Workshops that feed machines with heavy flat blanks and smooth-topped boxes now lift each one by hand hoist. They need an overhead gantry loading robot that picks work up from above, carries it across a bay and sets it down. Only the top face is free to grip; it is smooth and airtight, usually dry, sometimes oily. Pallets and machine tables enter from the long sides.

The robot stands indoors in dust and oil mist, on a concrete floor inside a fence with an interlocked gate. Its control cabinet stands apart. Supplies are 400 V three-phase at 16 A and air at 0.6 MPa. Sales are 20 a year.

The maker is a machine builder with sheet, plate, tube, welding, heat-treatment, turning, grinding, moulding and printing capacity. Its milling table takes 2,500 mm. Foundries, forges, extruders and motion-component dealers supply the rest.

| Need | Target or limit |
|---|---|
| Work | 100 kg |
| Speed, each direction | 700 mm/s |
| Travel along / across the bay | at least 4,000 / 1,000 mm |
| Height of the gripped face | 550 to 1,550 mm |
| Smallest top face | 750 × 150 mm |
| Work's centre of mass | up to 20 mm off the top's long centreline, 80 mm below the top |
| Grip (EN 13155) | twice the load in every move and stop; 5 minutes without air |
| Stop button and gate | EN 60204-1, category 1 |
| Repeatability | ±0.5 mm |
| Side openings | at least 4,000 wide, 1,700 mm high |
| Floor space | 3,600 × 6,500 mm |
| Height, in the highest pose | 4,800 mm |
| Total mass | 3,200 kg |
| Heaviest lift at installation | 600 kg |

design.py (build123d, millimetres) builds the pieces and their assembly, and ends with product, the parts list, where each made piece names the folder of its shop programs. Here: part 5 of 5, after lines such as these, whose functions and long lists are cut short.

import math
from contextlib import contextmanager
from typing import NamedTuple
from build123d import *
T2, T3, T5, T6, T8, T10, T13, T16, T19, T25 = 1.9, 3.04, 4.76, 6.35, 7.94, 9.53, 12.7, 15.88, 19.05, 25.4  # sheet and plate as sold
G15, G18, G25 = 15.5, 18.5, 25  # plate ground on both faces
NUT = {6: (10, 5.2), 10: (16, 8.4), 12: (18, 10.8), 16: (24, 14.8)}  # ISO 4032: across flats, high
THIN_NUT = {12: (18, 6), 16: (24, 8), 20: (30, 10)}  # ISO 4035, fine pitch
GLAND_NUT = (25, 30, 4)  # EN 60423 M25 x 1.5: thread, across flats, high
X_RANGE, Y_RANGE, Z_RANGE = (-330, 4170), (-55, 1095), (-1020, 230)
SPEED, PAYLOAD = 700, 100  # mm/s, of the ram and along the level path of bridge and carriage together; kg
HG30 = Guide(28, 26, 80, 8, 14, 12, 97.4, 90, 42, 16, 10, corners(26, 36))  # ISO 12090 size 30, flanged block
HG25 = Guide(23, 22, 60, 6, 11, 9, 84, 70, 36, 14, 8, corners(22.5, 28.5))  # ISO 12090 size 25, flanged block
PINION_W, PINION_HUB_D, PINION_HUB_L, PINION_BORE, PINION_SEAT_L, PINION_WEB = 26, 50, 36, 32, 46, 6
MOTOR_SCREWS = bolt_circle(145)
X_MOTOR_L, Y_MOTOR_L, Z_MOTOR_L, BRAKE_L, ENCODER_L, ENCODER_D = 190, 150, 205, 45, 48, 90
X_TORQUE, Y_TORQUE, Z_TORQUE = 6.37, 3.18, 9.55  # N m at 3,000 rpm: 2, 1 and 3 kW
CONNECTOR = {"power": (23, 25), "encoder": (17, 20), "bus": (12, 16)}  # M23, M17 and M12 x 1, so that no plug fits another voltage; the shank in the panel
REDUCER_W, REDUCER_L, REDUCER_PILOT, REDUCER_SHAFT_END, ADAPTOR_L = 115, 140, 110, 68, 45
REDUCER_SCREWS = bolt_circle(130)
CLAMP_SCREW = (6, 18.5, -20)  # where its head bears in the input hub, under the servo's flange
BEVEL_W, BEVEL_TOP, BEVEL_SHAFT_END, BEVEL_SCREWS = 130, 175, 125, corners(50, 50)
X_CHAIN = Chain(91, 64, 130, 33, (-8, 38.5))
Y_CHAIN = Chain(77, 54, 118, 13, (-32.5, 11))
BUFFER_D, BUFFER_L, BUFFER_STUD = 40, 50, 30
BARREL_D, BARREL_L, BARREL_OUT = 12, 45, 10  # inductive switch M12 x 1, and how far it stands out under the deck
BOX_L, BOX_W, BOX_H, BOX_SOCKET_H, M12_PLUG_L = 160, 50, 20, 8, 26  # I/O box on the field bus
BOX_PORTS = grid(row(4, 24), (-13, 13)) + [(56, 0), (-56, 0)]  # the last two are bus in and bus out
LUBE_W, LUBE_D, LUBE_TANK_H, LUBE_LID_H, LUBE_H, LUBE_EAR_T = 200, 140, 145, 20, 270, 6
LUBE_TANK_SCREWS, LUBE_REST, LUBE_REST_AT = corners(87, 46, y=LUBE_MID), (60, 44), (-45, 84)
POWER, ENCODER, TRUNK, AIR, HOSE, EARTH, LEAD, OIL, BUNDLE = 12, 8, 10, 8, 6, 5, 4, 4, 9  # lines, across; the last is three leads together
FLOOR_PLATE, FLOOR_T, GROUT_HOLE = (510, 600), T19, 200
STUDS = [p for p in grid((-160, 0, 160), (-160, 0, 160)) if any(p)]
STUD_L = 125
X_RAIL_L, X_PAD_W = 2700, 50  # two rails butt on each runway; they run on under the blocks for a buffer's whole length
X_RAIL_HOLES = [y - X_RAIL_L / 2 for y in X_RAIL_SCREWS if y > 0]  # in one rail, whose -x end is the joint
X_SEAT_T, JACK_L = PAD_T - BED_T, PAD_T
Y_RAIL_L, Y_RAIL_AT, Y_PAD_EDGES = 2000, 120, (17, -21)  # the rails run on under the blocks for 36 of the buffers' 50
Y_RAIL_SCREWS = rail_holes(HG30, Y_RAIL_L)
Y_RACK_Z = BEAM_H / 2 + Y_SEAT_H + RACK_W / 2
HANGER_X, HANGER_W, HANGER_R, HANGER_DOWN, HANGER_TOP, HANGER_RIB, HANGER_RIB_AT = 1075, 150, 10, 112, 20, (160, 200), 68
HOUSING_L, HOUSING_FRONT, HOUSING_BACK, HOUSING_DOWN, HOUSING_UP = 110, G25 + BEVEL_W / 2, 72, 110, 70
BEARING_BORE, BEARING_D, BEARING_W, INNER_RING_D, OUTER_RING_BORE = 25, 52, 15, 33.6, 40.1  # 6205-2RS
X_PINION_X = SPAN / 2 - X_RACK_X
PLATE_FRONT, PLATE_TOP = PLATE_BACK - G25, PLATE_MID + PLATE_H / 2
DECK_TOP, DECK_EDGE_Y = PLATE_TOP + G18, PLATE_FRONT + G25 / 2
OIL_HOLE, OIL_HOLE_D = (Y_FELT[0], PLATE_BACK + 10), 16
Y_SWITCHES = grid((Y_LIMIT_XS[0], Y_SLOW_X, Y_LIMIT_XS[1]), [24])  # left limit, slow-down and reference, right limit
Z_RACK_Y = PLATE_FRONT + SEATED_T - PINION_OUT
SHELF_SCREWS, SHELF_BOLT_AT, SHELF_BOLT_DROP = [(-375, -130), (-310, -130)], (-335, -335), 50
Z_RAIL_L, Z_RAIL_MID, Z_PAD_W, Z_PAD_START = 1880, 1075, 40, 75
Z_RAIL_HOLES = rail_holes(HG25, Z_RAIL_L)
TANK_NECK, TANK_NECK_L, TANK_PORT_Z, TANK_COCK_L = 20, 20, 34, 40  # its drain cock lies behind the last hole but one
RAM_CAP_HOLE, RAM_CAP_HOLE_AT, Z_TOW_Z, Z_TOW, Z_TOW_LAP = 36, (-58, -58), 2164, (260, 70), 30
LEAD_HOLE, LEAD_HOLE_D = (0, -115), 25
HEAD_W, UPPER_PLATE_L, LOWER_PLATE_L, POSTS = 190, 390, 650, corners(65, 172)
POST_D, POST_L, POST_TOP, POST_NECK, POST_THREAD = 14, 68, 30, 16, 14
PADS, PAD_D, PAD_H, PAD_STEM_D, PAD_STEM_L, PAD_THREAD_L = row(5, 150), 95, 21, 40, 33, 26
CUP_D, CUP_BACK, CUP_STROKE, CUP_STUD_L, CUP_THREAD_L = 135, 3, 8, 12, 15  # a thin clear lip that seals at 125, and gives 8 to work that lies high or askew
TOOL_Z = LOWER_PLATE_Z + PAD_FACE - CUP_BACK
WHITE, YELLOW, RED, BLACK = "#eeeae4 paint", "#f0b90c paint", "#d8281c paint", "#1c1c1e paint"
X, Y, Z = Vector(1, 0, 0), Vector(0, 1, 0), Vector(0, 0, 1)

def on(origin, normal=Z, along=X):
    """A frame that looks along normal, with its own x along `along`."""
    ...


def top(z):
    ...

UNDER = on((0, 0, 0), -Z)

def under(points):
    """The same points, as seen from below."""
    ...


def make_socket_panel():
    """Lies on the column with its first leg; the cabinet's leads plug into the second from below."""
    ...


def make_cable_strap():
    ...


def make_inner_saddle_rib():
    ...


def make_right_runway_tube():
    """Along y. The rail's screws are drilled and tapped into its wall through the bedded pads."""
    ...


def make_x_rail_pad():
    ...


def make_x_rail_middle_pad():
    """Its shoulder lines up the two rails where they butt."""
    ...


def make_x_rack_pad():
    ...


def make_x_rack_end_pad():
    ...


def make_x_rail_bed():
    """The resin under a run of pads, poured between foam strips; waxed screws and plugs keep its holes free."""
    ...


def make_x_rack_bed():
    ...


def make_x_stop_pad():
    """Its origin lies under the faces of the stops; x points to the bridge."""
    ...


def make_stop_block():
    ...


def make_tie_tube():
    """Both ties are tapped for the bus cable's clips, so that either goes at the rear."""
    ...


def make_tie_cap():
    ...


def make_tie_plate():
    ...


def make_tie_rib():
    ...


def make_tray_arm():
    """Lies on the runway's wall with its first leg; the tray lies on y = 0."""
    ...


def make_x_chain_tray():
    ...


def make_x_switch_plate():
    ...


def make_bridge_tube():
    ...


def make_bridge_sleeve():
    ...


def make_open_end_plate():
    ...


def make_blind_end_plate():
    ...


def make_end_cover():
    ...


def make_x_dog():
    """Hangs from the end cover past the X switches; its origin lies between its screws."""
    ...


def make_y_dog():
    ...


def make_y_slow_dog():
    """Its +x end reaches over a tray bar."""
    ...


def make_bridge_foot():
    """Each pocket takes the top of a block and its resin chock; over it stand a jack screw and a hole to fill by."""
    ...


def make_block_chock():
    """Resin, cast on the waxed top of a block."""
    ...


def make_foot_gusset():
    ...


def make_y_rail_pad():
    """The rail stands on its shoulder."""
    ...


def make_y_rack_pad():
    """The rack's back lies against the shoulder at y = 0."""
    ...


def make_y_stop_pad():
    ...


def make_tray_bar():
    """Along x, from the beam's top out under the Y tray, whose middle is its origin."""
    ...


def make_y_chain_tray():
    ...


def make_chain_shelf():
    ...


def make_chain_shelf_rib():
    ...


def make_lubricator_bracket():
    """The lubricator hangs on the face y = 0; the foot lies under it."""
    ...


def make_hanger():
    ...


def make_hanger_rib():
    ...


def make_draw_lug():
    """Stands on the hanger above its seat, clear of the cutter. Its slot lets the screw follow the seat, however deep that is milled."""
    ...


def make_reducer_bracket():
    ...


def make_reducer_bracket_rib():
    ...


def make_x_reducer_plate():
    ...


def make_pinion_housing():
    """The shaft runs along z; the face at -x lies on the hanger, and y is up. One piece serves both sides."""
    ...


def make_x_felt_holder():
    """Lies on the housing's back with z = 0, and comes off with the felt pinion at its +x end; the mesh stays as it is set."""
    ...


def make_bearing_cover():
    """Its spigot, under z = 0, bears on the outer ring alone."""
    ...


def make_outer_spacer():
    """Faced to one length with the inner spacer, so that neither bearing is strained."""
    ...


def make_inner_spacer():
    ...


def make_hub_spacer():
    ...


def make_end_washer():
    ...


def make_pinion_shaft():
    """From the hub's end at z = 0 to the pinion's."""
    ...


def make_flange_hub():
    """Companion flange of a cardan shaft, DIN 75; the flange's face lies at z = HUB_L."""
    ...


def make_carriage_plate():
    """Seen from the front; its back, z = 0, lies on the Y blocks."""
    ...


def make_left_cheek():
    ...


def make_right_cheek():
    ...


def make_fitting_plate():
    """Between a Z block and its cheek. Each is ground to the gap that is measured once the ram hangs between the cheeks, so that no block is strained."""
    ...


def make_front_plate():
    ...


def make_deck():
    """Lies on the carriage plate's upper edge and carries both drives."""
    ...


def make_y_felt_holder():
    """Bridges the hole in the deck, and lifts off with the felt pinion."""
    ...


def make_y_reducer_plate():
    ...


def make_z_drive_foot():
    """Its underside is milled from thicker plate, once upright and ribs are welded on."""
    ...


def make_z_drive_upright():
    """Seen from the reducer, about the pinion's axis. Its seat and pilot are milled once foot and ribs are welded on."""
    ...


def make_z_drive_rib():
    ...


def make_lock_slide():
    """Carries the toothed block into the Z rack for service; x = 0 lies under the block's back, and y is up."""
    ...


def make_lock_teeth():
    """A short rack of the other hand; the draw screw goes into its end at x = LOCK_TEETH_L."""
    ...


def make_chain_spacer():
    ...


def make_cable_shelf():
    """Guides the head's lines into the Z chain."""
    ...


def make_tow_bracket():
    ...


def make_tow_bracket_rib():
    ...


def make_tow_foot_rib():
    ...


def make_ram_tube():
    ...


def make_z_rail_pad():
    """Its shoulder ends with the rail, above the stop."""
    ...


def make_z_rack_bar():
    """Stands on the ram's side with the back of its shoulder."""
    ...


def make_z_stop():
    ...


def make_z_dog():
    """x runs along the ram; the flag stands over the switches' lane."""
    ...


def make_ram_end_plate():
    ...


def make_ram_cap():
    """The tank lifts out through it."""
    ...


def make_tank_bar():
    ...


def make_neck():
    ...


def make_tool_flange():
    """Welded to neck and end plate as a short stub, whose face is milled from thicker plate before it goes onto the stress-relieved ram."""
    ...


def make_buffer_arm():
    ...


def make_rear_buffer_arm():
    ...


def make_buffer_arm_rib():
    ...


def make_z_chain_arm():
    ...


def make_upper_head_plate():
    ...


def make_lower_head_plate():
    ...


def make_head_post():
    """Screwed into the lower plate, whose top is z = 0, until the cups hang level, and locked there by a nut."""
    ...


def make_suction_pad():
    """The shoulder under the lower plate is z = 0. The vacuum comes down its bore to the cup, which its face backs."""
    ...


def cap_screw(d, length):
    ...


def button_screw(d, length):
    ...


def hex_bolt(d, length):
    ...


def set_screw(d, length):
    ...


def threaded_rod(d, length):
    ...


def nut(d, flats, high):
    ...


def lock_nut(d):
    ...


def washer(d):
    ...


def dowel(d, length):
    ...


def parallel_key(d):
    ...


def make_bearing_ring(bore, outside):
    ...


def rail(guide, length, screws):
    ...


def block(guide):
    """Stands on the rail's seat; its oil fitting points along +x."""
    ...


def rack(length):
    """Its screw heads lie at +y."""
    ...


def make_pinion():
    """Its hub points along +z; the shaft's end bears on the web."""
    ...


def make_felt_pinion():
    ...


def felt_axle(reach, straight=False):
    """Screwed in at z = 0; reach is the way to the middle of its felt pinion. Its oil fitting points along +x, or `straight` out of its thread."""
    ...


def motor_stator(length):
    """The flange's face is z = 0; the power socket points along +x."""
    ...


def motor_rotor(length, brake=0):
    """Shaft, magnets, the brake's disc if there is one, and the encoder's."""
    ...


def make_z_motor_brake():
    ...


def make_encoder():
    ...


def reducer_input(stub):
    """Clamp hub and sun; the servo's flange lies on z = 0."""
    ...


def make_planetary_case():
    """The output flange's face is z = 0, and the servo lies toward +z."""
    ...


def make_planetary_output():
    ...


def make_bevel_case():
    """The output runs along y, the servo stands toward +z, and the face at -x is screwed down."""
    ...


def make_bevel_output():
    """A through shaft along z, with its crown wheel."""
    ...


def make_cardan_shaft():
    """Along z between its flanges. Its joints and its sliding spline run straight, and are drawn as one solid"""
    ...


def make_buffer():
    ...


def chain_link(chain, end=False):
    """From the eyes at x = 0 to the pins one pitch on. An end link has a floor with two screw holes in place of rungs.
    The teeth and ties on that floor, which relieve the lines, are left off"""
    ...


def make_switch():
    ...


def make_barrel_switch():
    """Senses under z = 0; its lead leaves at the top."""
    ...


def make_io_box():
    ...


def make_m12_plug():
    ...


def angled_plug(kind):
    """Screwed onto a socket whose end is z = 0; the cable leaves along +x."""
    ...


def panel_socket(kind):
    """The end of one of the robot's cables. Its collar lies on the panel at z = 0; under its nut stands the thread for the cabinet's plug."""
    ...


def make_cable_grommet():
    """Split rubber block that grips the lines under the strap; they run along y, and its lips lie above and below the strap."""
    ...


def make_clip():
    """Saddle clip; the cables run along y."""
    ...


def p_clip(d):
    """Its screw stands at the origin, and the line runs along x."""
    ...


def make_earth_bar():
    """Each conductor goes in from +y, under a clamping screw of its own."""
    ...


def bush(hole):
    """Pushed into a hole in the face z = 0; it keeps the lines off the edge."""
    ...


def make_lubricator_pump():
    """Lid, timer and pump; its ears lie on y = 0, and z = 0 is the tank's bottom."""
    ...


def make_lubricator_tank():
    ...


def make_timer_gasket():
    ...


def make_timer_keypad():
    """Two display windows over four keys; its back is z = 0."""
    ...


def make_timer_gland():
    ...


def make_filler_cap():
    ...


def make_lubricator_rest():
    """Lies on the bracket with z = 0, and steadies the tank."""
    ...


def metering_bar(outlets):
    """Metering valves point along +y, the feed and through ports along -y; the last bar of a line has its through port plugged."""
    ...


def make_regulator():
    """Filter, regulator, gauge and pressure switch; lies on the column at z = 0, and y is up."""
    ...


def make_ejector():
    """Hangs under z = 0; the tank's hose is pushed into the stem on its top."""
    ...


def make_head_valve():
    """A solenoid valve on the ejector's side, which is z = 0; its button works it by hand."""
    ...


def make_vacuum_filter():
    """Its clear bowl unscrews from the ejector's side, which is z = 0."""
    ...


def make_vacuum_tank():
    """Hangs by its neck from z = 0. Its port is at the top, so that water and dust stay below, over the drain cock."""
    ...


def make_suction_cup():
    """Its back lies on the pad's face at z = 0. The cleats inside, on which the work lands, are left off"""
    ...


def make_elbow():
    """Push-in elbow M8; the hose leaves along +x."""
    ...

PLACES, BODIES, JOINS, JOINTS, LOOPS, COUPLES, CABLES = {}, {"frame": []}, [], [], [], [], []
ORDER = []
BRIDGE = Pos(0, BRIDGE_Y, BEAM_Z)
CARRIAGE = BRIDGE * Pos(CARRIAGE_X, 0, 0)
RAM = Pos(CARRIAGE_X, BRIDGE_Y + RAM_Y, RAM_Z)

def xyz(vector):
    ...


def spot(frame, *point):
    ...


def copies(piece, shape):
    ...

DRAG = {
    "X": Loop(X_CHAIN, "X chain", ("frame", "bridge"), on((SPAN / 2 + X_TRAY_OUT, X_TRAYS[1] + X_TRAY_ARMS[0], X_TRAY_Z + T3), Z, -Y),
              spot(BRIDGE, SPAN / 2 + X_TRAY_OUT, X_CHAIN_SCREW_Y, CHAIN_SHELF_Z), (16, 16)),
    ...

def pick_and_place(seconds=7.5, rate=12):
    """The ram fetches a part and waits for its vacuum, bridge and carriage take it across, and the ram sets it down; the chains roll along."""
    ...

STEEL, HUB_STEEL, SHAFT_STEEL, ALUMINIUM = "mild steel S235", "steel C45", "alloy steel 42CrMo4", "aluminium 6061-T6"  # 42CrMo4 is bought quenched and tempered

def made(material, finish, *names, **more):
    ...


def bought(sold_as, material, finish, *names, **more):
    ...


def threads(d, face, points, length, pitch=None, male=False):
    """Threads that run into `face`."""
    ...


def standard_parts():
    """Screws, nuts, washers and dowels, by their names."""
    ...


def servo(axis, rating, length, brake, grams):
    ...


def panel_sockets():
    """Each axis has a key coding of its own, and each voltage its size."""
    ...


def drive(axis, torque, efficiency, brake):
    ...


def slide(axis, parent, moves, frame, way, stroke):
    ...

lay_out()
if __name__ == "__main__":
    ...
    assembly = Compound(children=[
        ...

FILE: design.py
        *copies("Inner saddle rib", make_inner_saddle_rib()),  # Inner saddle rib
        *copies("X stop pad", make_x_stop_pad()),  # X stop pad
        *copies("X rail pad", make_x_rail_pad()),  # X rail pad
        *copies("X rail middle pad", make_x_rail_middle_pad()),  # X rail middle pad
        *copies("X rack pad", make_x_rack_pad()),  # X rack pad
        *copies("X rack end pad", make_x_rack_end_pad()),  # X rack end pad
        *copies("X rail bed", make_x_rail_bed()),  # X rail bed
        *copies("X rack bed", make_x_rack_bed()),  # X rack bed
        *copies("X rail", rail(HG30, X_RAIL_L, X_RAIL_HOLES)),  # X rail
        *copies("Block 30", block(HG30)),  # Block 30
        *copies("Stop block", make_stop_block()),  # Stop block
        *copies("Buffer", make_buffer()),  # Buffer
        *copies("Rack 500", rack(500)),  # Rack 500
        *copies("Rack 1000", rack(1000)),  # Rack 1000
        *copies("Right runway tube", make_right_runway_tube()),  # Right runway tube
        *copies("Tray arm", make_tray_arm()),  # Tray arm
        *copies("Tie tube", make_tie_tube()),  # Tie tube
        *copies("Tie cap", make_tie_cap()),  # Tie cap
        *copies("Tie plate", make_tie_plate()),  # Tie plate
        *copies("Tie rib", make_tie_rib()),  # Tie rib
        *copies("X chain tray", make_x_chain_tray()),  # X chain tray
        *copies("X switch plate", make_x_switch_plate()),  # X switch plate
        *copies("Proximity switch", make_switch()),  # Proximity switch
        *copies("Cable clip", make_clip()),  # Cable clip
        *copies("Lead clip", p_clip(ENCODER)),  # Lead clip
        *copies("IO box", make_io_box()),  # IO box
        *copies("M12 plug", make_m12_plug()),  # M12 plug
        *copies("Socket panel", make_socket_panel()),  # Socket panel
        *copies("X power socket", panel_socket("power")),  # X power socket
        *copies("Y power socket", panel_socket("power")),  # Y power socket
        *copies("Z power socket", panel_socket("power")),  # Z power socket
        *copies("X encoder socket", panel_socket("encoder")),  # X encoder socket
        *copies("Y encoder socket", panel_socket("encoder")),  # Y encoder socket
        *copies("Z encoder socket", panel_socket("encoder")),  # Z encoder socket
        *copies("Bus socket", panel_socket("bus")),  # Bus socket
        *copies("Gland nut", nut(*GLAND_NUT)),  # Gland nut
        *copies("Cable grommet", make_cable_grommet()),  # Cable grommet
        *copies("Cable strap", make_cable_strap()),  # Cable strap
        *copies("Air regulator", make_regulator()),  # Air regulator
        *copies("Earth bar", make_earth_bar()),  # Earth bar
        *copies("Bridge tube", make_bridge_tube()),  # Bridge tube
        *copies("Bridge sleeve", make_bridge_sleeve()),  # Bridge sleeve
        *copies("Open end plate", make_open_end_plate()),  # Open end plate
        *copies("Blind end plate", make_blind_end_plate()),  # Blind end plate
        *copies("Bridge foot", make_bridge_foot()),  # Bridge foot
        *copies("Block chock", make_block_chock()),  # Block chock
        *copies("Foot gusset", make_foot_gusset()),  # Foot gusset
        *copies("Y rail pad", make_y_rail_pad()),  # Y rail pad
        *copies("Y stop pad", make_y_stop_pad()),  # Y stop pad
        *copies("Y rack pad", make_y_rack_pad()),  # Y rack pad
        *copies("Tray bar", make_tray_bar()),  # Tray bar
        *copies("Chain shelf", make_chain_shelf()),  # Chain shelf
        *copies("Chain shelf rib", make_chain_shelf_rib()),  # Chain shelf rib
        *copies("Hanger", make_hanger()),  # Hanger
        *copies("Hanger rib", make_hanger_rib()),  # Hanger rib
        *copies("Draw lug", make_draw_lug()),  # Draw lug
        *copies("Reducer bracket", make_reducer_bracket()),  # Reducer bracket
        *copies("Reducer bracket rib", make_reducer_bracket_rib()),  # Reducer bracket rib
        *copies("Y rail", rail(HG30, Y_RAIL_L, Y_RAIL_SCREWS)),  # Y rail
        *copies("Metering bar 3", metering_bar(3)),  # Metering bar 3
        *copies("End cover", make_end_cover()),  # End cover
        *copies("X dog", make_x_dog()),  # X dog
        *copies("Y dog", make_y_dog()),  # Y dog
        *copies("Y slow dog", make_y_slow_dog()),  # Y slow dog
        *copies("Tube clip", p_clip(OIL)),  # Tube clip
        *copies("Bevel case", make_bevel_case()),  # Bevel case
        *copies("Bevel output", make_bevel_output()),  # Bevel output
        *copies("Bevel input", reducer_input(BEVEL_TOP - 30)),  # Bevel input
        *copies("X reducer plate", make_x_reducer_plate()),  # X reducer plate
        *copies("X motor stator", motor_stator(X_MOTOR_L)),  # X motor stator
        *copies("X motor rotor", motor_rotor(X_MOTOR_L)),  # X motor rotor
        *copies("X encoder", make_encoder()),  # X encoder
        *copies("Angled plug", angled_plug("power")),  # Angled plug
        *copies("Encoder plug", angled_plug("encoder")),  # Encoder plug
        *copies("Key 8", parallel_key(BEARING_BORE)),  # Key 8
        *copies("Flange hub", make_flange_hub()),  # Flange hub
        *copies("Pinion shaft", make_pinion_shaft()),  # Pinion shaft
        *copies("Bearing cover", make_bearing_cover()),  # Bearing cover
        *copies("Bearing inner ring", make_bearing_ring(BEARING_BORE, INNER_RING_D)),  # Bearing inner ring
        *copies("Bearing outer ring", make_bearing_ring(OUTER_RING_BORE, BEARING_D)),  # Bearing outer ring
        *copies("Inner spacer", make_inner_spacer()),  # Inner spacer
        *copies("Outer spacer", make_outer_spacer()),  # Outer spacer
        *copies("Pinion housing", make_pinion_housing()),  # Pinion housing
        *copies("Hub spacer", make_hub_spacer()),  # Hub spacer
        *copies("End washer", make_end_washer()),  # End washer
        *copies("Key 10", parallel_key(PINION_BORE)),  # Key 10
        *copies("Pinion", make_pinion()),  # Pinion
        *copies("Felt pinion", make_felt_pinion()),  # Felt pinion
        *copies("X felt holder", make_x_felt_holder()),  # X felt holder
        *copies("X felt axle", felt_axle(X_PINION_X - HANGER_X - HOUSING_L / 2)),  # X felt axle
        *copies("Cardan shaft", make_cardan_shaft()),  # Cardan shaft
        *copies("Carriage plate", make_carriage_plate()),  # Carriage plate
        *copies("Left cheek", make_left_cheek()),  # Left cheek
        *copies("Right cheek", make_right_cheek()),  # Right cheek
        *copies("Metering bar 5", metering_bar(5)),  # Metering bar 5
        *copies("Deck", make_deck()),  # Deck
        *copies("Y felt holder", make_y_felt_holder()),  # Y felt holder
        *copies("Y felt axle", felt_axle(DECK_TOP - Y_RACK_Z, straight=True)),  # Y felt axle
        *copies("Barrel switch", make_barrel_switch()),  # Barrel switch
        *copies("Bush 16", bush(OIL_HOLE_D)),  # Bush 16
        *copies("Y reducer plate", make_y_reducer_plate()),  # Y reducer plate
        *copies("Planetary case", make_planetary_case()),  # Planetary case
        *copies("Planetary output", make_planetary_output()),  # Planetary output
        *copies("Planetary input", reducer_input(REDUCER_L - 52)),  # Planetary input
        *copies("Y motor stator", motor_stator(Y_MOTOR_L)),  # Y motor stator
        *copies("Y motor rotor", motor_rotor(Y_MOTOR_L)),  # Y motor rotor
        *copies("Y encoder", make_encoder()),  # Y encoder
        *copies("Ram tube", make_ram_tube()),  # Ram tube
        *copies("Ram end plate", make_ram_end_plate()),  # Ram end plate
        *copies("Neck", make_neck()),  # Neck
        *copies("Tool flange", make_tool_flange()),  # Tool flange
        *copies("Ram cap", make_ram_cap()),  # Ram cap
        *copies("Vacuum tank", make_vacuum_tank()),  # Vacuum tank
        *copies("Tank bar", make_tank_bar()),  # Tank bar
        *copies("Z rail pad", make_z_rail_pad()),  # Z rail pad
        *copies("Z rack bar", make_z_rack_bar()),  # Z rack bar
        *copies("Z chain arm", make_z_chain_arm()),  # Z chain arm
        *copies("Buffer arm", make_buffer_arm()),  # Buffer arm
        *copies("Buffer arm rib", make_buffer_arm_rib()),  # Buffer arm rib
        *copies("Rear buffer arm", make_rear_buffer_arm()),  # Rear buffer arm
        *copies("Z rail", rail(HG25, Z_RAIL_L, Z_RAIL_HOLES)),  # Z rail
        *copies("Block 25", block(HG25)),  # Block 25
        *copies("Z stop", make_z_stop()),  # Z stop
        *copies("Bush 36", bush(RAM_CAP_HOLE)),  # Bush 36
        *copies("Bush 25", bush(LEAD_HOLE_D)),  # Bush 25
        *copies("Z dog", make_z_dog()),  # Z dog
        *copies("Fitting plate", make_fitting_plate()),  # Fitting plate
        *copies("Front plate", make_front_plate()),  # Front plate
        *copies("Bundle clip", p_clip(BUNDLE)),  # Bundle clip
        *copies("Z drive foot", make_z_drive_foot()),  # Z drive foot
        *copies("Z drive upright", make_z_drive_upright()),  # Z drive upright
        *copies("Z drive rib", make_z_drive_rib()),  # Z drive rib
        *copies("Z motor stator", motor_stator(Z_MOTOR_L)),  # Z motor stator
        *copies("Z motor rotor", motor_rotor(Z_MOTOR_L, BRAKE_L)),  # Z motor rotor
        *copies("Z motor brake", make_z_motor_brake()),  # Z motor brake
        *copies("Z encoder", make_encoder()),  # Z encoder
        *copies("Z felt axle", felt_axle(PLATE_FRONT - Z_RACK_Y)),  # Z felt axle
        *copies("Lock slide", make_lock_slide()),  # Lock slide
        *copies("Lock teeth", make_lock_teeth()),  # Lock teeth
        *copies("Y chain tray", make_y_chain_tray()),  # Y chain tray

        *copies("Lubricator bracket", make_lubricator_bracket()),  # Lubricator bracket
        *copies("Lubricator pump", make_lubricator_pump()),  # Lubricator pump
        *copies("Lubricator tank", make_lubricator_tank()),  # Lubricator tank
        *copies("Timer gasket", make_timer_gasket()),  # Timer gasket
        *copies("Timer keypad", make_timer_keypad()),  # Timer keypad
        *copies("Timer gland", make_timer_gland()),  # Timer gland
        *copies("Filler cap", make_filler_cap()),  # Filler cap
        *copies("Lubricator rest", make_lubricator_rest()),  # Lubricator rest
        *copies("Tank screw", button_screw(5, 12)),  # Tank screw
        *copies("Tow bracket", make_tow_bracket()),  # Tow bracket
        *copies("Tow bracket rib", make_tow_bracket_rib()),  # Tow bracket rib
        *copies("Tow foot rib", make_tow_foot_rib()),  # Tow foot rib
        *copies("Chain spacer", make_chain_spacer()),  # Chain spacer
        *copies("Upper head plate", make_upper_head_plate()),  # Upper head plate
        *copies("Ejector", make_ejector()),  # Ejector
        *copies("Suction valve", make_head_valve()),  # Suction valve
        *copies("Blow-off valve", make_head_valve()),  # Blow-off valve
        *copies("Vacuum filter", make_vacuum_filter()),  # Vacuum filter
        *copies("Lower head plate", make_lower_head_plate()),  # Lower head plate
        *copies("Head post", make_head_post()),  # Head post
        *copies("Suction pad", make_suction_pad()),  # Suction pad
        *copies("Suction cup", make_suction_cup()),  # Suction cup
        *copies("Elbow", make_elbow()),  # Elbow
        *copies("Port plug", set_screw(8, 8)),  # Port plug
        *copies("X chain end", chain_link(X_CHAIN, end=True)),  # X chain end
        *copies("X chain link", chain_link(X_CHAIN)),  # X chain link
        *copies("Chain end", chain_link(Y_CHAIN, end=True)),  # Chain end
        *copies("Chain link", chain_link(Y_CHAIN)),  # Chain link
        *copies("Cable shelf", make_cable_shelf()),  # Cable shelf
        *copies("Bolt M6x25", hex_bolt(6, 25)),  # Bolt M6x25
        *copies("Bolt M6x60", hex_bolt(6, 60)),  # Bolt M6x60
        *copies("Bolt M16x90", hex_bolt(16, 90)),  # Bolt M16x90
        *copies("Button screw M4x6", button_screw(4, 6)),  # Button screw M4x6
        *copies("Button screw M4x8", button_screw(4, 8)),  # Button screw M4x8
        *copies("Button screw M5x10", button_screw(5, 10)),  # Button screw M5x10
        *copies("Button screw M5x12", button_screw(5, 12)),  # Button screw M5x12
        *copies("Button screw M5x16", button_screw(5, 16)),  # Button screw M5x16
        *copies("Button screw M6x10", button_screw(6, 10)),  # Button screw M6x10
        *copies("Button screw M6x12", button_screw(6, 12)),  # Button screw M6x12
        *copies("Button screw M6x16", button_screw(6, 16)),  # Button screw M6x16
        *copies("Button screw M6x25", button_screw(6, 25)),  # Button screw M6x25
        *copies("Dowel 6x32", dowel(6, 32)),  # Dowel 6x32
        *copies("Dowel 8x24", dowel(8, 24)),  # Dowel 8x24
        *copies("Dowel 8x32", dowel(8, 32)),  # Dowel 8x32
        *copies("Dowel 8x40", dowel(8, 40)),  # Dowel 8x40
        *copies("Dowel 10x28", dowel(10, 28)),  # Dowel 10x28
        *copies("Lock nut M6", lock_nut(6)),  # Lock nut M6
        *copies("Lock nut M8", lock_nut(8)),  # Lock nut M8
        *copies("Lock nut M10", lock_nut(10)),  # Lock nut M10
        *copies("Nut M6", nut(6, *NUT[6])),  # Nut M6
        *copies("Nut M10", nut(10, *NUT[10])),  # Nut M10
        *copies("Nut M16", nut(16, *NUT[16])),  # Nut M16
        *copies("Screw M3x12", cap_screw(3, 12)),  # Screw M3x12
        *copies("Screw M4x25", cap_screw(4, 25)),  # Screw M4x25
        *copies("Screw M5x16", cap_screw(5, 16)),  # Screw M5x16
        *copies("Screw M5x20", cap_screw(5, 20)),  # Screw M5x20
        *copies("Screw M5x25", cap_screw(5, 25)),  # Screw M5x25
        *copies("Screw M5x40", cap_screw(5, 40)),  # Screw M5x40
        *copies("Screw M6x12", cap_screw(6, 12)),  # Screw M6x12
        *copies("Screw M6x16", cap_screw(6, 16)),  # Screw M6x16
        *copies("Screw M6x20", cap_screw(6, 20)),  # Screw M6x20
        *copies("Screw M6x25", cap_screw(6, 25)),  # Screw M6x25
        *copies("Screw M6x40", cap_screw(6, 40)),  # Screw M6x40
        *copies("Screw M8x20", cap_screw(8, 20)),  # Screw M8x20
        *copies("Screw M8x25", cap_screw(8, 25)),  # Screw M8x25
        *copies("Screw M8x30", cap_screw(8, 30)),  # Screw M8x30
        *copies("Screw M8x35", cap_screw(8, 35)),  # Screw M8x35
        *copies("Screw M8x40", cap_screw(8, 40)),  # Screw M8x40
        *copies("Screw M10x25", cap_screw(10, 25)),  # Screw M10x25
        *copies("Screw M10x30", cap_screw(10, 30)),  # Screw M10x30
        *copies("Screw M10x35", cap_screw(10, 35)),  # Screw M10x35
        *copies("Screw M10x45", cap_screw(10, 45)),  # Screw M10x45
        *copies("Screw M12x30", cap_screw(12, 30)),  # Screw M12x30
        *copies("Screw M12x45", cap_screw(12, 45)),  # Screw M12x45
        *copies("Screw M16x55", cap_screw(16, 55)),  # Screw M16x55
        *copies("Set screw M5x12", set_screw(5, JACK_L)),  # Set screw M5x12
        *copies("Set screw M6x8", set_screw(6, 8)),  # Set screw M6x8
        *copies("Set screw M10x16", set_screw(10, 16)),  # Set screw M10x16
        *copies("Stud M16x125", threaded_rod(16, STUD_L)),  # Stud M16x125
        *copies("Thin nut M12", nut(12, *THIN_NUT[12])),  # Thin nut M12
        *copies("Thin nut M16", nut(16, *THIN_NUT[16])),  # Thin nut M16
        *copies("Thin nut M20", nut(20, *THIN_NUT[20])),  # Thin nut M20
        *copies("Washer M6", washer(6)),  # Washer M6
        *copies("Washer M10", washer(10)),  # Washer M10
        *copies("Washer M12", washer(12)),  # Washer M12
        *copies("Washer M16", washer(16)),  # Washer M16
    ])

    ORIGIN = [(0, 0)]
    motor_seat = lambda z: threads(8, top(z), MOTOR_SCREWS, 18)
    clamp_thread = threads(6, on((-0.75, *CLAMP_SCREW[1:]), X, Y), ORIGIN, 14)
    plug_nut = lambda kind: threads(CONNECTOR[kind][0], top(0), ORIGIN, 10, 1)
    PLANETARY, BEVEL, RACKS = "planetary reducer 115, 10:1", "right-angle bevel reducer 130, 10:1, two outputs", "helical rack set m2 with pinions and felt oiling pinions"
    RESIN, LUBRICATOR = "pourable epoxy chocking resin, 1.6 kg/l", "electric lubricator 24 V 20 W, 2 l, with timer and level switch"
    VACUUM_UNIT = "CANopen vacuum unit 24 V: air-saving ejector -85 kPa, check valve, tank port, latching suction valve, blow-off valve, filter, two vacuum sensors"
    product = {
        "name": "Overhead gantry loading robot",
        "yearly": 20,
        "pieces": {
            **made(STEEL, "zinc steel", "Floor plate", threads=threads(16, top(FLOOR_T), STUDS, FLOOR_T)),
            **made(STEEL, WHITE, "Column foot", "Column tube", "Supply column tube", "Column cap", "Tall column rib", "Short column rib", "Socket panel", "Cable strap",
                   "Left runway tube", "Right runway tube", "Runway sleeve", "Saddle", "Runway end cap", "Outer saddle rib", "Inner saddle rib", "X stop pad", "X rail pad",
                   "X rail middle pad", "X rack pad", "X rack end pad", "Tray arm", "X chain tray", "X switch plate", "Tie tube", "Tie cap", "Tie plate", "Tie rib"),
            **made(STEEL, YELLOW, "Bridge tube", "Bridge sleeve", "Open end plate", "Blind end plate", "Bridge foot", "Foot gusset", "Y rail pad", "Y rack pad", "Y stop pad",
                   "Tray bar", "Chain shelf", "Chain shelf rib", "Hanger", "Hanger rib", "Draw lug", "Reducer bracket", "Reducer bracket rib", "Y chain tray", "Y dog", "Y slow dog",
                   "Lubricator bracket", "Left cheek", "Right cheek", "Front plate", "Tow bracket", "Tow bracket rib", "Tow foot rib", "Tank bar",
                   "Ram end plate", "Neck", "Tool flange", "Ram cap", "Z rail pad", "Z rack bar", "Z chain arm", "Buffer arm", "Rear buffer arm", "Buffer arm rib", "Z dog"),
            **made(STEEL, YELLOW, "Deck", threads=threads(BARREL_D, top(G18), Y_SWITCHES, G18, 1)),
            **made(STEEL, YELLOW, "Cable shelf", threads=threads(6, top(T8), [SHELF_BOLT_AT], T8)),
            **made(STEEL, YELLOW, "Ram tube", inside="blackened steel"),
            **made(STEEL, BLACK, "End cover", "X dog", "Z drive foot", "Z drive upright", "Z drive rib"),
            **made(STEEL, "blackened steel", "Stop block", "X reducer plate", "Y reducer plate", "Lock slide", "Chain spacer", "Y felt holder"),
            **made(STEEL, "steel", "Fitting plate"),
            **made(STEEL, "#a9a23c zinc steel", "Carriage plate"),
            **made(SHAFT_STEEL, "blackened steel", "Pinion shaft"),
            **made(HUB_STEEL, "blackened steel", "Flange hub", "Inner spacer", "Outer spacer", "Hub spacer", "End washer", "Lock teeth"),
            **made(ALUMINIUM, BLACK, "Pinion housing", "Bearing cover", "X felt holder"),
            **made(ALUMINIUM, "aluminium", "Z stop", "Upper head plate", "Suction pad"),
            **made(ALUMINIUM, "aluminium", "Lower head plate", threads=threads(10, top(T16), POSTS, T16)),
            **made("stainless steel 303", "stainless steel", "Head post", threads=threads(10, top(POST_NECK), ORIGIN, POST_NECK + POST_THREAD, male=True)),
            **standard_parts(),
            "Bolt M6x60": {"bought": "ISO4017 M6x60", "finish": "#b8a040 zinc steel"},
            "Thin nut M12": {"bought": "ISO4035 M12x1"},
            "Thin nut M16": {"bought": "ISO4035 M16x1.5"},
            "Thin nut M20": {"bought": "ISO4035 M20x1.5"},
            "Bearing inner ring": {"bought": "BEARING 6205"},
            "Bearing outer ring": {"bought": "BEARING 6205"},
            **bought("parallel key DIN 6885 A 8 x 7 x 36", "steel", "steel", "Key 8"),
            **bought("parallel key DIN 6885 A 10 x 8 x 36", "steel", "steel", "Key 10"),
            **bought("wedge anchor M12 x 140", "steel", "#b8a040 zinc steel", "Anchor"),
            **bought(RESIN, "epoxy resin", "light grey plastic", "X rail bed", grams=1700),
            **bought(RESIN, "epoxy resin", "light grey plastic", "X rack bed", grams=1400),
            **bought(RESIN, "epoxy resin", "light grey plastic", "Block chock", grams=37),
            **bought("linear guide HG30", "steel", "steel", "X rail", "Y rail"),
            **bought("linear guide HG30", "steel", "steel", "Block 30", grams=1090, threads=threads(10, top(HG30.height), HG30.holes, HG30.flange)),
            **bought("linear guide HG25", "steel", "steel", "Z rail"),
            **bought("linear guide HG25", "steel", "steel", "Block 25", grams=590, threads=threads(8, top(HG25.height), HG25.holes, HG25.flange)),
            **bought(RACKS, "steel", "blackened steel", "Rack 500", "Rack 1000", "Pinion"),
            **bought(RACKS, "felt", "dark red plastic", "Felt pinion"),
            **bought(RACKS, "steel", "steel", "X felt axle", "Y felt axle", "Z felt axle", threads=threads(10, top(0), ORIGIN, 14, male=True)),
            **servo("X", "2 kW 6.37 N m", X_MOTOR_L, False, (6600, 2700)),
            **servo("Y", "1 kW 3.18 N m", Y_MOTOR_L, False, (4400, 1800)),
            **servo("Z", "3 kW 9.55 N m, brake 24 V 16 N m", Z_MOTOR_L, True, (7600, 3300)),
            **bought(PLANETARY, "steel", BLACK, "Planetary case", grams=5200, threads=motor_seat(REDUCER_L) + threads(8, UNDER, REDUCER_SCREWS, 20)),
            **bought(PLANETARY, "steel", "steel", "Planetary output", grams=2300, threads=threads(10, on((0, 0, -REDUCER_SHAFT_END), -Z), ORIGIN, 24)),
            **bought(PLANETARY, "steel", "steel", "Planetary input", grams=450, threads=clamp_thread),
            **bought(BEVEL, "steel", BLACK, "Bevel case", grams=11000, threads=motor_seat(BEVEL_TOP) + threads(8, on((-BEVEL_W / 2, 0, 0), -X, Y), BEVEL_SCREWS, 18)),
            **bought(BEVEL, "steel", "steel", "Bevel output", grams=2100),
            **bought(BEVEL, "steel", "steel", "Bevel input", grams=520, threads=clamp_thread),
            **bought("cardan shaft with length compensation, DIN 75 flanges, 800 long, 200 N m", "steel", RED, "Cardan shaft", grams=4200),
            **bought("polyurethane buffer 40 x 50, stud M8", "polyurethane", "#b9a838 plastic", "Buffer", grams=60, threads=threads(8, top(0), ORIGIN, BUFFER_STUD, male=True)),
            **bought("drag chain 45 x 112, R175", "PA6", "black plastic", "X chain link", "X chain end"),
            **bought("drag chain 35 x 100, R100", "PA6", "black plastic", "Chain link", "Chain end"),
            **bought("inductive proximity switch 24 V PNP, flat, 5 mm", "PBT-GF30", "dark grey plastic", "Proximity switch", grams=10),
            **bought("inductive proximity switch 24 V PNP, M12 x 1, 4 mm, with lead", "brass", "nickel", "Barrel switch", grams=25,
                     threads=threads(BARREL_D, top(BARREL_L - 5), ORIGIN, BARREL_L - 5, 1, True)),
            **bought("CANopen I/O box 24 V 4 A, bus in and out, 8 ports M12 with two channels each", "PBT-GF30", "dark grey plastic", "IO box", grams=220, threads=threads(12, top(BOX_H + BOX_SOCKET_H), BOX_PORTS, BOX_SOCKET_H, 1)),
            **bought("M12 plug, A-coded", "PA6", "black plastic", "M12 plug", grams=8, threads=threads(12, top(0), ORIGIN, 7, 1, True)),
            **bought("M23 power plug, angled, keyed, 30 A", "zinc", "nickel", "Angled plug", grams=110, threads=plug_nut("power")),
            **bought("M17 signal plug, angled, keyed", "zinc", "nickel", "Encoder plug", grams=60, threads=plug_nut("encoder")),
            **panel_sockets(),
            **bought("gland lock nut M25 x 1.5", "brass", "nickel", "Gland nut", threads=threads(GLAND_NUT[0], top(GLAND_NUT[2]), ORIGIN, GLAND_NUT[2], 1.5)),
            **bought("split multi-cable grommet and cord grip, 10 lines", "rubber", "black rubber", "Cable grommet"),
            **{name: {"bought": f"push-in grommet for a hole of {name.split()[1]}", "material": "rubber", "finish": "light grey plastic"} for name in PLACES if name.startswith("Bush")},
            **bought("earth terminal bar, 3 ways, 10 mm2", "brass", "brass", "Earth bar"),
            **bought("P-clip for 4 mm tube", "steel", "zinc steel", "Tube clip"),
            **bought("P-clip for 8 mm cable", "steel", "zinc steel", "Lead clip"),
            **bought("P-clip for 9 mm cable", "steel", "zinc steel", "Bundle clip"),
            **bought("socket plug M8, coated with thread sealant", "steel", "blackened steel", "Port plug", threads=threads(8, top(0), ORIGIN, 8, male=True)),
            **bought("saddle clip 48", "steel", BLACK, "Cable clip"),
            **bought(LUBRICATOR, "aluminium", YELLOW, "Lubricator pump", grams=2600, threads=threads(5, on((0, 0, LUBE_TANK_H), -Z), under(LUBE_TANK_SCREWS), 10)),
            **bought(LUBRICATOR, "PC", "clear", "Lubricator tank"),
            **bought(LUBRICATOR, "PA6", "black plastic", "Timer gasket", "Timer gland", "Lubricator rest"),
            **bought(LUBRICATOR, "PC", "#2c3050 plastic", "Timer keypad"),
            **bought(LUBRICATOR, "PP", "red plastic", "Filler cap"),
            **bought(LUBRICATOR, "steel", "zinc steel", "Tank screw", threads=threads(5, top(0), ORIGIN, 12, male=True)),
            **bought("oil metering bar, 3 valves", "brass", "brass", "Metering bar 3"),
            **bought("oil metering bar, 5 valves", "brass", "brass", "Metering bar 5"),
            **bought("filter regulator G1/4 with gauge and pressure switch 24 V", "aluminium", "light grey paint", "Air regulator", grams=480),
            **bought(VACUUM_UNIT, "aluminium", "dark grey plastic", "Ejector", grams=300),
            **bought(VACUUM_UNIT, "PA6", "black plastic", "Suction valve", "Blow-off valve", grams=60),
            **bought(VACUUM_UNIT, "PC", "clear", "Vacuum filter"),
            **bought("vacuum tank 5 l, with neck M20 x 1.5, push-in port for 8 mm hose and drain cock", "stainless steel", BLACK, "Vacuum tank",
                     threads=threads(TANK_NECK, top(TANK_NECK_L), ORIGIN, TANK_NECK_L, 1.5, True)),
            **bought("flat suction cup 125, clear silicone, with hollow stud M10 and sealing ring", "silicone", "clear", "Suction cup", grams=110,
                     threads=threads(10, top(CUP_STUD_L), ORIGIN, CUP_STUD_L, male=True)),
            **bought("push-in elbow M8 for 6 mm hose, with its sealing ring", "brass", "nickel", "Elbow", threads=threads(8, top(0), ORIGIN, 7, male=True)),
        },
        "bodies": BODIES,
        "joins": JOINS,
        "joints": [slide("X", "frame", "bridge", BRIDGE, Y, X_RANGE), slide("Y", "bridge", "carriage", CARRIAGE, X, Y_RANGE), slide("Z", "carriage", "ram", RAM, Z, Z_RANGE), *JOINTS],
        "loops": LOOPS,
        "couples": COUPLES,
        # Each range is the controller's, and its ramps end within it; beyond it lie a limit switch and a buffer, and the blocks stay on their rails while it is squeezed.
        # Racks and pinions lie open: the robot works inside a fence with an interlocked gate.
        "drives": [drive("X", X_TORQUE, 0.92, False), drive("Y", Y_TORQUE, 0.95, False), drive("Z", Z_TORQUE, 0.95, True)],
        # The ejector cuts in at -80 kPa and out at -85. The ram lifts only once the cups read -75 kPa, and the robot stops if they fall to that: there they hold 4,602 N.
        # Work is held sideways by friction. Oily (0.2), PAYLOAD on LOADED_RAMP upward and sideways at once asks 100 x (9.81 + 1.2 + 1.2 / 0.2) = 1,701 N:
        # a factor of 2.7 (EN 13155: 2). Dry work (0.5) asks 1,341 N.
        # The cups stand in one line, and resist 166 N m of roll: PAYLOAD may have its centre 25 mm beside that line and 90 mm under the lips, which asks 38 N m.
        # The Z brake sets at standstill. If a failed drive lets it set on the way down, that asks 1,620 N, and with the level stop 1,860 N dry or 2,220 N oily.
        "tools": [{"on": "Lower head plate-1", "at": xyz(spot(RAM, 0, 0, TOOL_Z)), "payload_kg": PAYLOAD}],
        "carries": [{"on": [f"Suction pad-{k}" for k in range(1, len(PADS) + 1)], "newtons": 9.81 * PAYLOAD}],
        # The cabinet stands apart; its leads end under the socket panel. Its rails:
        #   400 V three-phase, 8 kVA, 16 A breaker: through two contactors to the three servo drives, which share a DC link with a buffer of 1 kJ and a braking resistor.
        #   Earth, 10 mm2, to the column's bar; from there "earth" (6 mm2) to the bridge's bar and the carriage's, past the guides. The ram has only 24 V.
        #   24 V, 10 A power supply, buffered for 2 s, a 4 A fuse in each branch: PLC, safety relay, Z brake (1 A), lubricators (0.9 A each), vacuum unit (0.3 A), sensors (0.2 A).
        #   5 V, 0.3 A from each drive: its encoder.  Air, 0.6 MPa: regulator, 8 mm hose, ejector and blow-off valve.
        #   Vacuum: ejector, check valve, 8 mm hose to the tank's top; from that hose the suction valve, filter, five 6 mm hoses, pads, cups.
        # Motor leads are M23, encoder leads M17 and bus leads M12; at the panel each axis has its own key coding.
        # X motor: X drive, 6 A and 18 A peak; "X power" (4 x 2.5 mm2, M23 plug of 30 A) and "X encoder".
        # Y motor: Y drive, 3 A and 9 A peak; "Y power" (4 x 2.5 mm2) and "Y encoder".
        # Z motor: Z drive, 9 A and 27 A peak; "Z power" (4 x 2.5 mm2, and 2 x 1 mm2 from the drive's brake relay) and "Z encoder".
        # "switches" and "trunk" each carry 24 V and the bus. PLC inputs by "switches" and the frame's box: two X limits and the X reference. The air pressure switch plugs in at the regulator.
        # PLC inputs and outputs by "trunk": bridge lubricator and its level switch (bridge box). The carriage box's ports, of two channels each:
        #   two Z limits and the Z reference (one input each); two Y limits and the Y slow-down switch (one input each); carriage lubricator
        #   and its level switch (an output, an input). Its bus goes on by the head's lead to the vacuum unit: suction on, suction off, blow-off; tank and cup vacuum.
        # Off, with an empty head: both valves are shut, the tank keeps its vacuum, and no air flows. Grip: the suction valve opens once the cups have landed,
        #   and the tank draws their 0.5 l to -73 kPa at once; the ejector brings them to -75. Release: it shuts, and the blow-off valve opens for 0.1 s. The suction valve latches,
        #   so that a loss of 24 V neither drops the work nor empties the tank.
        # Stop button and gate, on the cabinet: two channels to the safety relay. It stops the axes on LOADED_RAMP, in 0.6 s and 218 mm (EN 60204-1, category 1),
        #   and then takes the drives' torque off, sets the Z brake and drops the contactors; the gate stays locked until then. A loss of mains stops them likewise, on the buffered link.
        #   The head keeps its grip: without air the check valve shuts, and with 0.1 l/min of leakage the tank takes 16 minutes to fall from -75 kPa to -46 kPa,
        #   where the cups still hold twice the load (EN 13155: 5 minutes). The unit measures the leakage at each pick, and work that leaks over 0.2 l/min is set down again.
        "cables": CABLES,
        "order": ORDER,
        "show": pick_and_place(),
        "stands": False,
        "mounted": [name for name in BODIES["frame"] if name.startswith(("Floor plate", "Anchor"))],
        "tolerances": {"together": [["Carriage plate", "Deck"], ["Carriage plate", "Left cheek"], ["Carriage plate", "Right cheek"],
                                    ["X reducer plate", "Reducer bracket"], ["Upper head plate", "Tool flange"]]},
        "spec": {"grams": 2_400_000},
    }
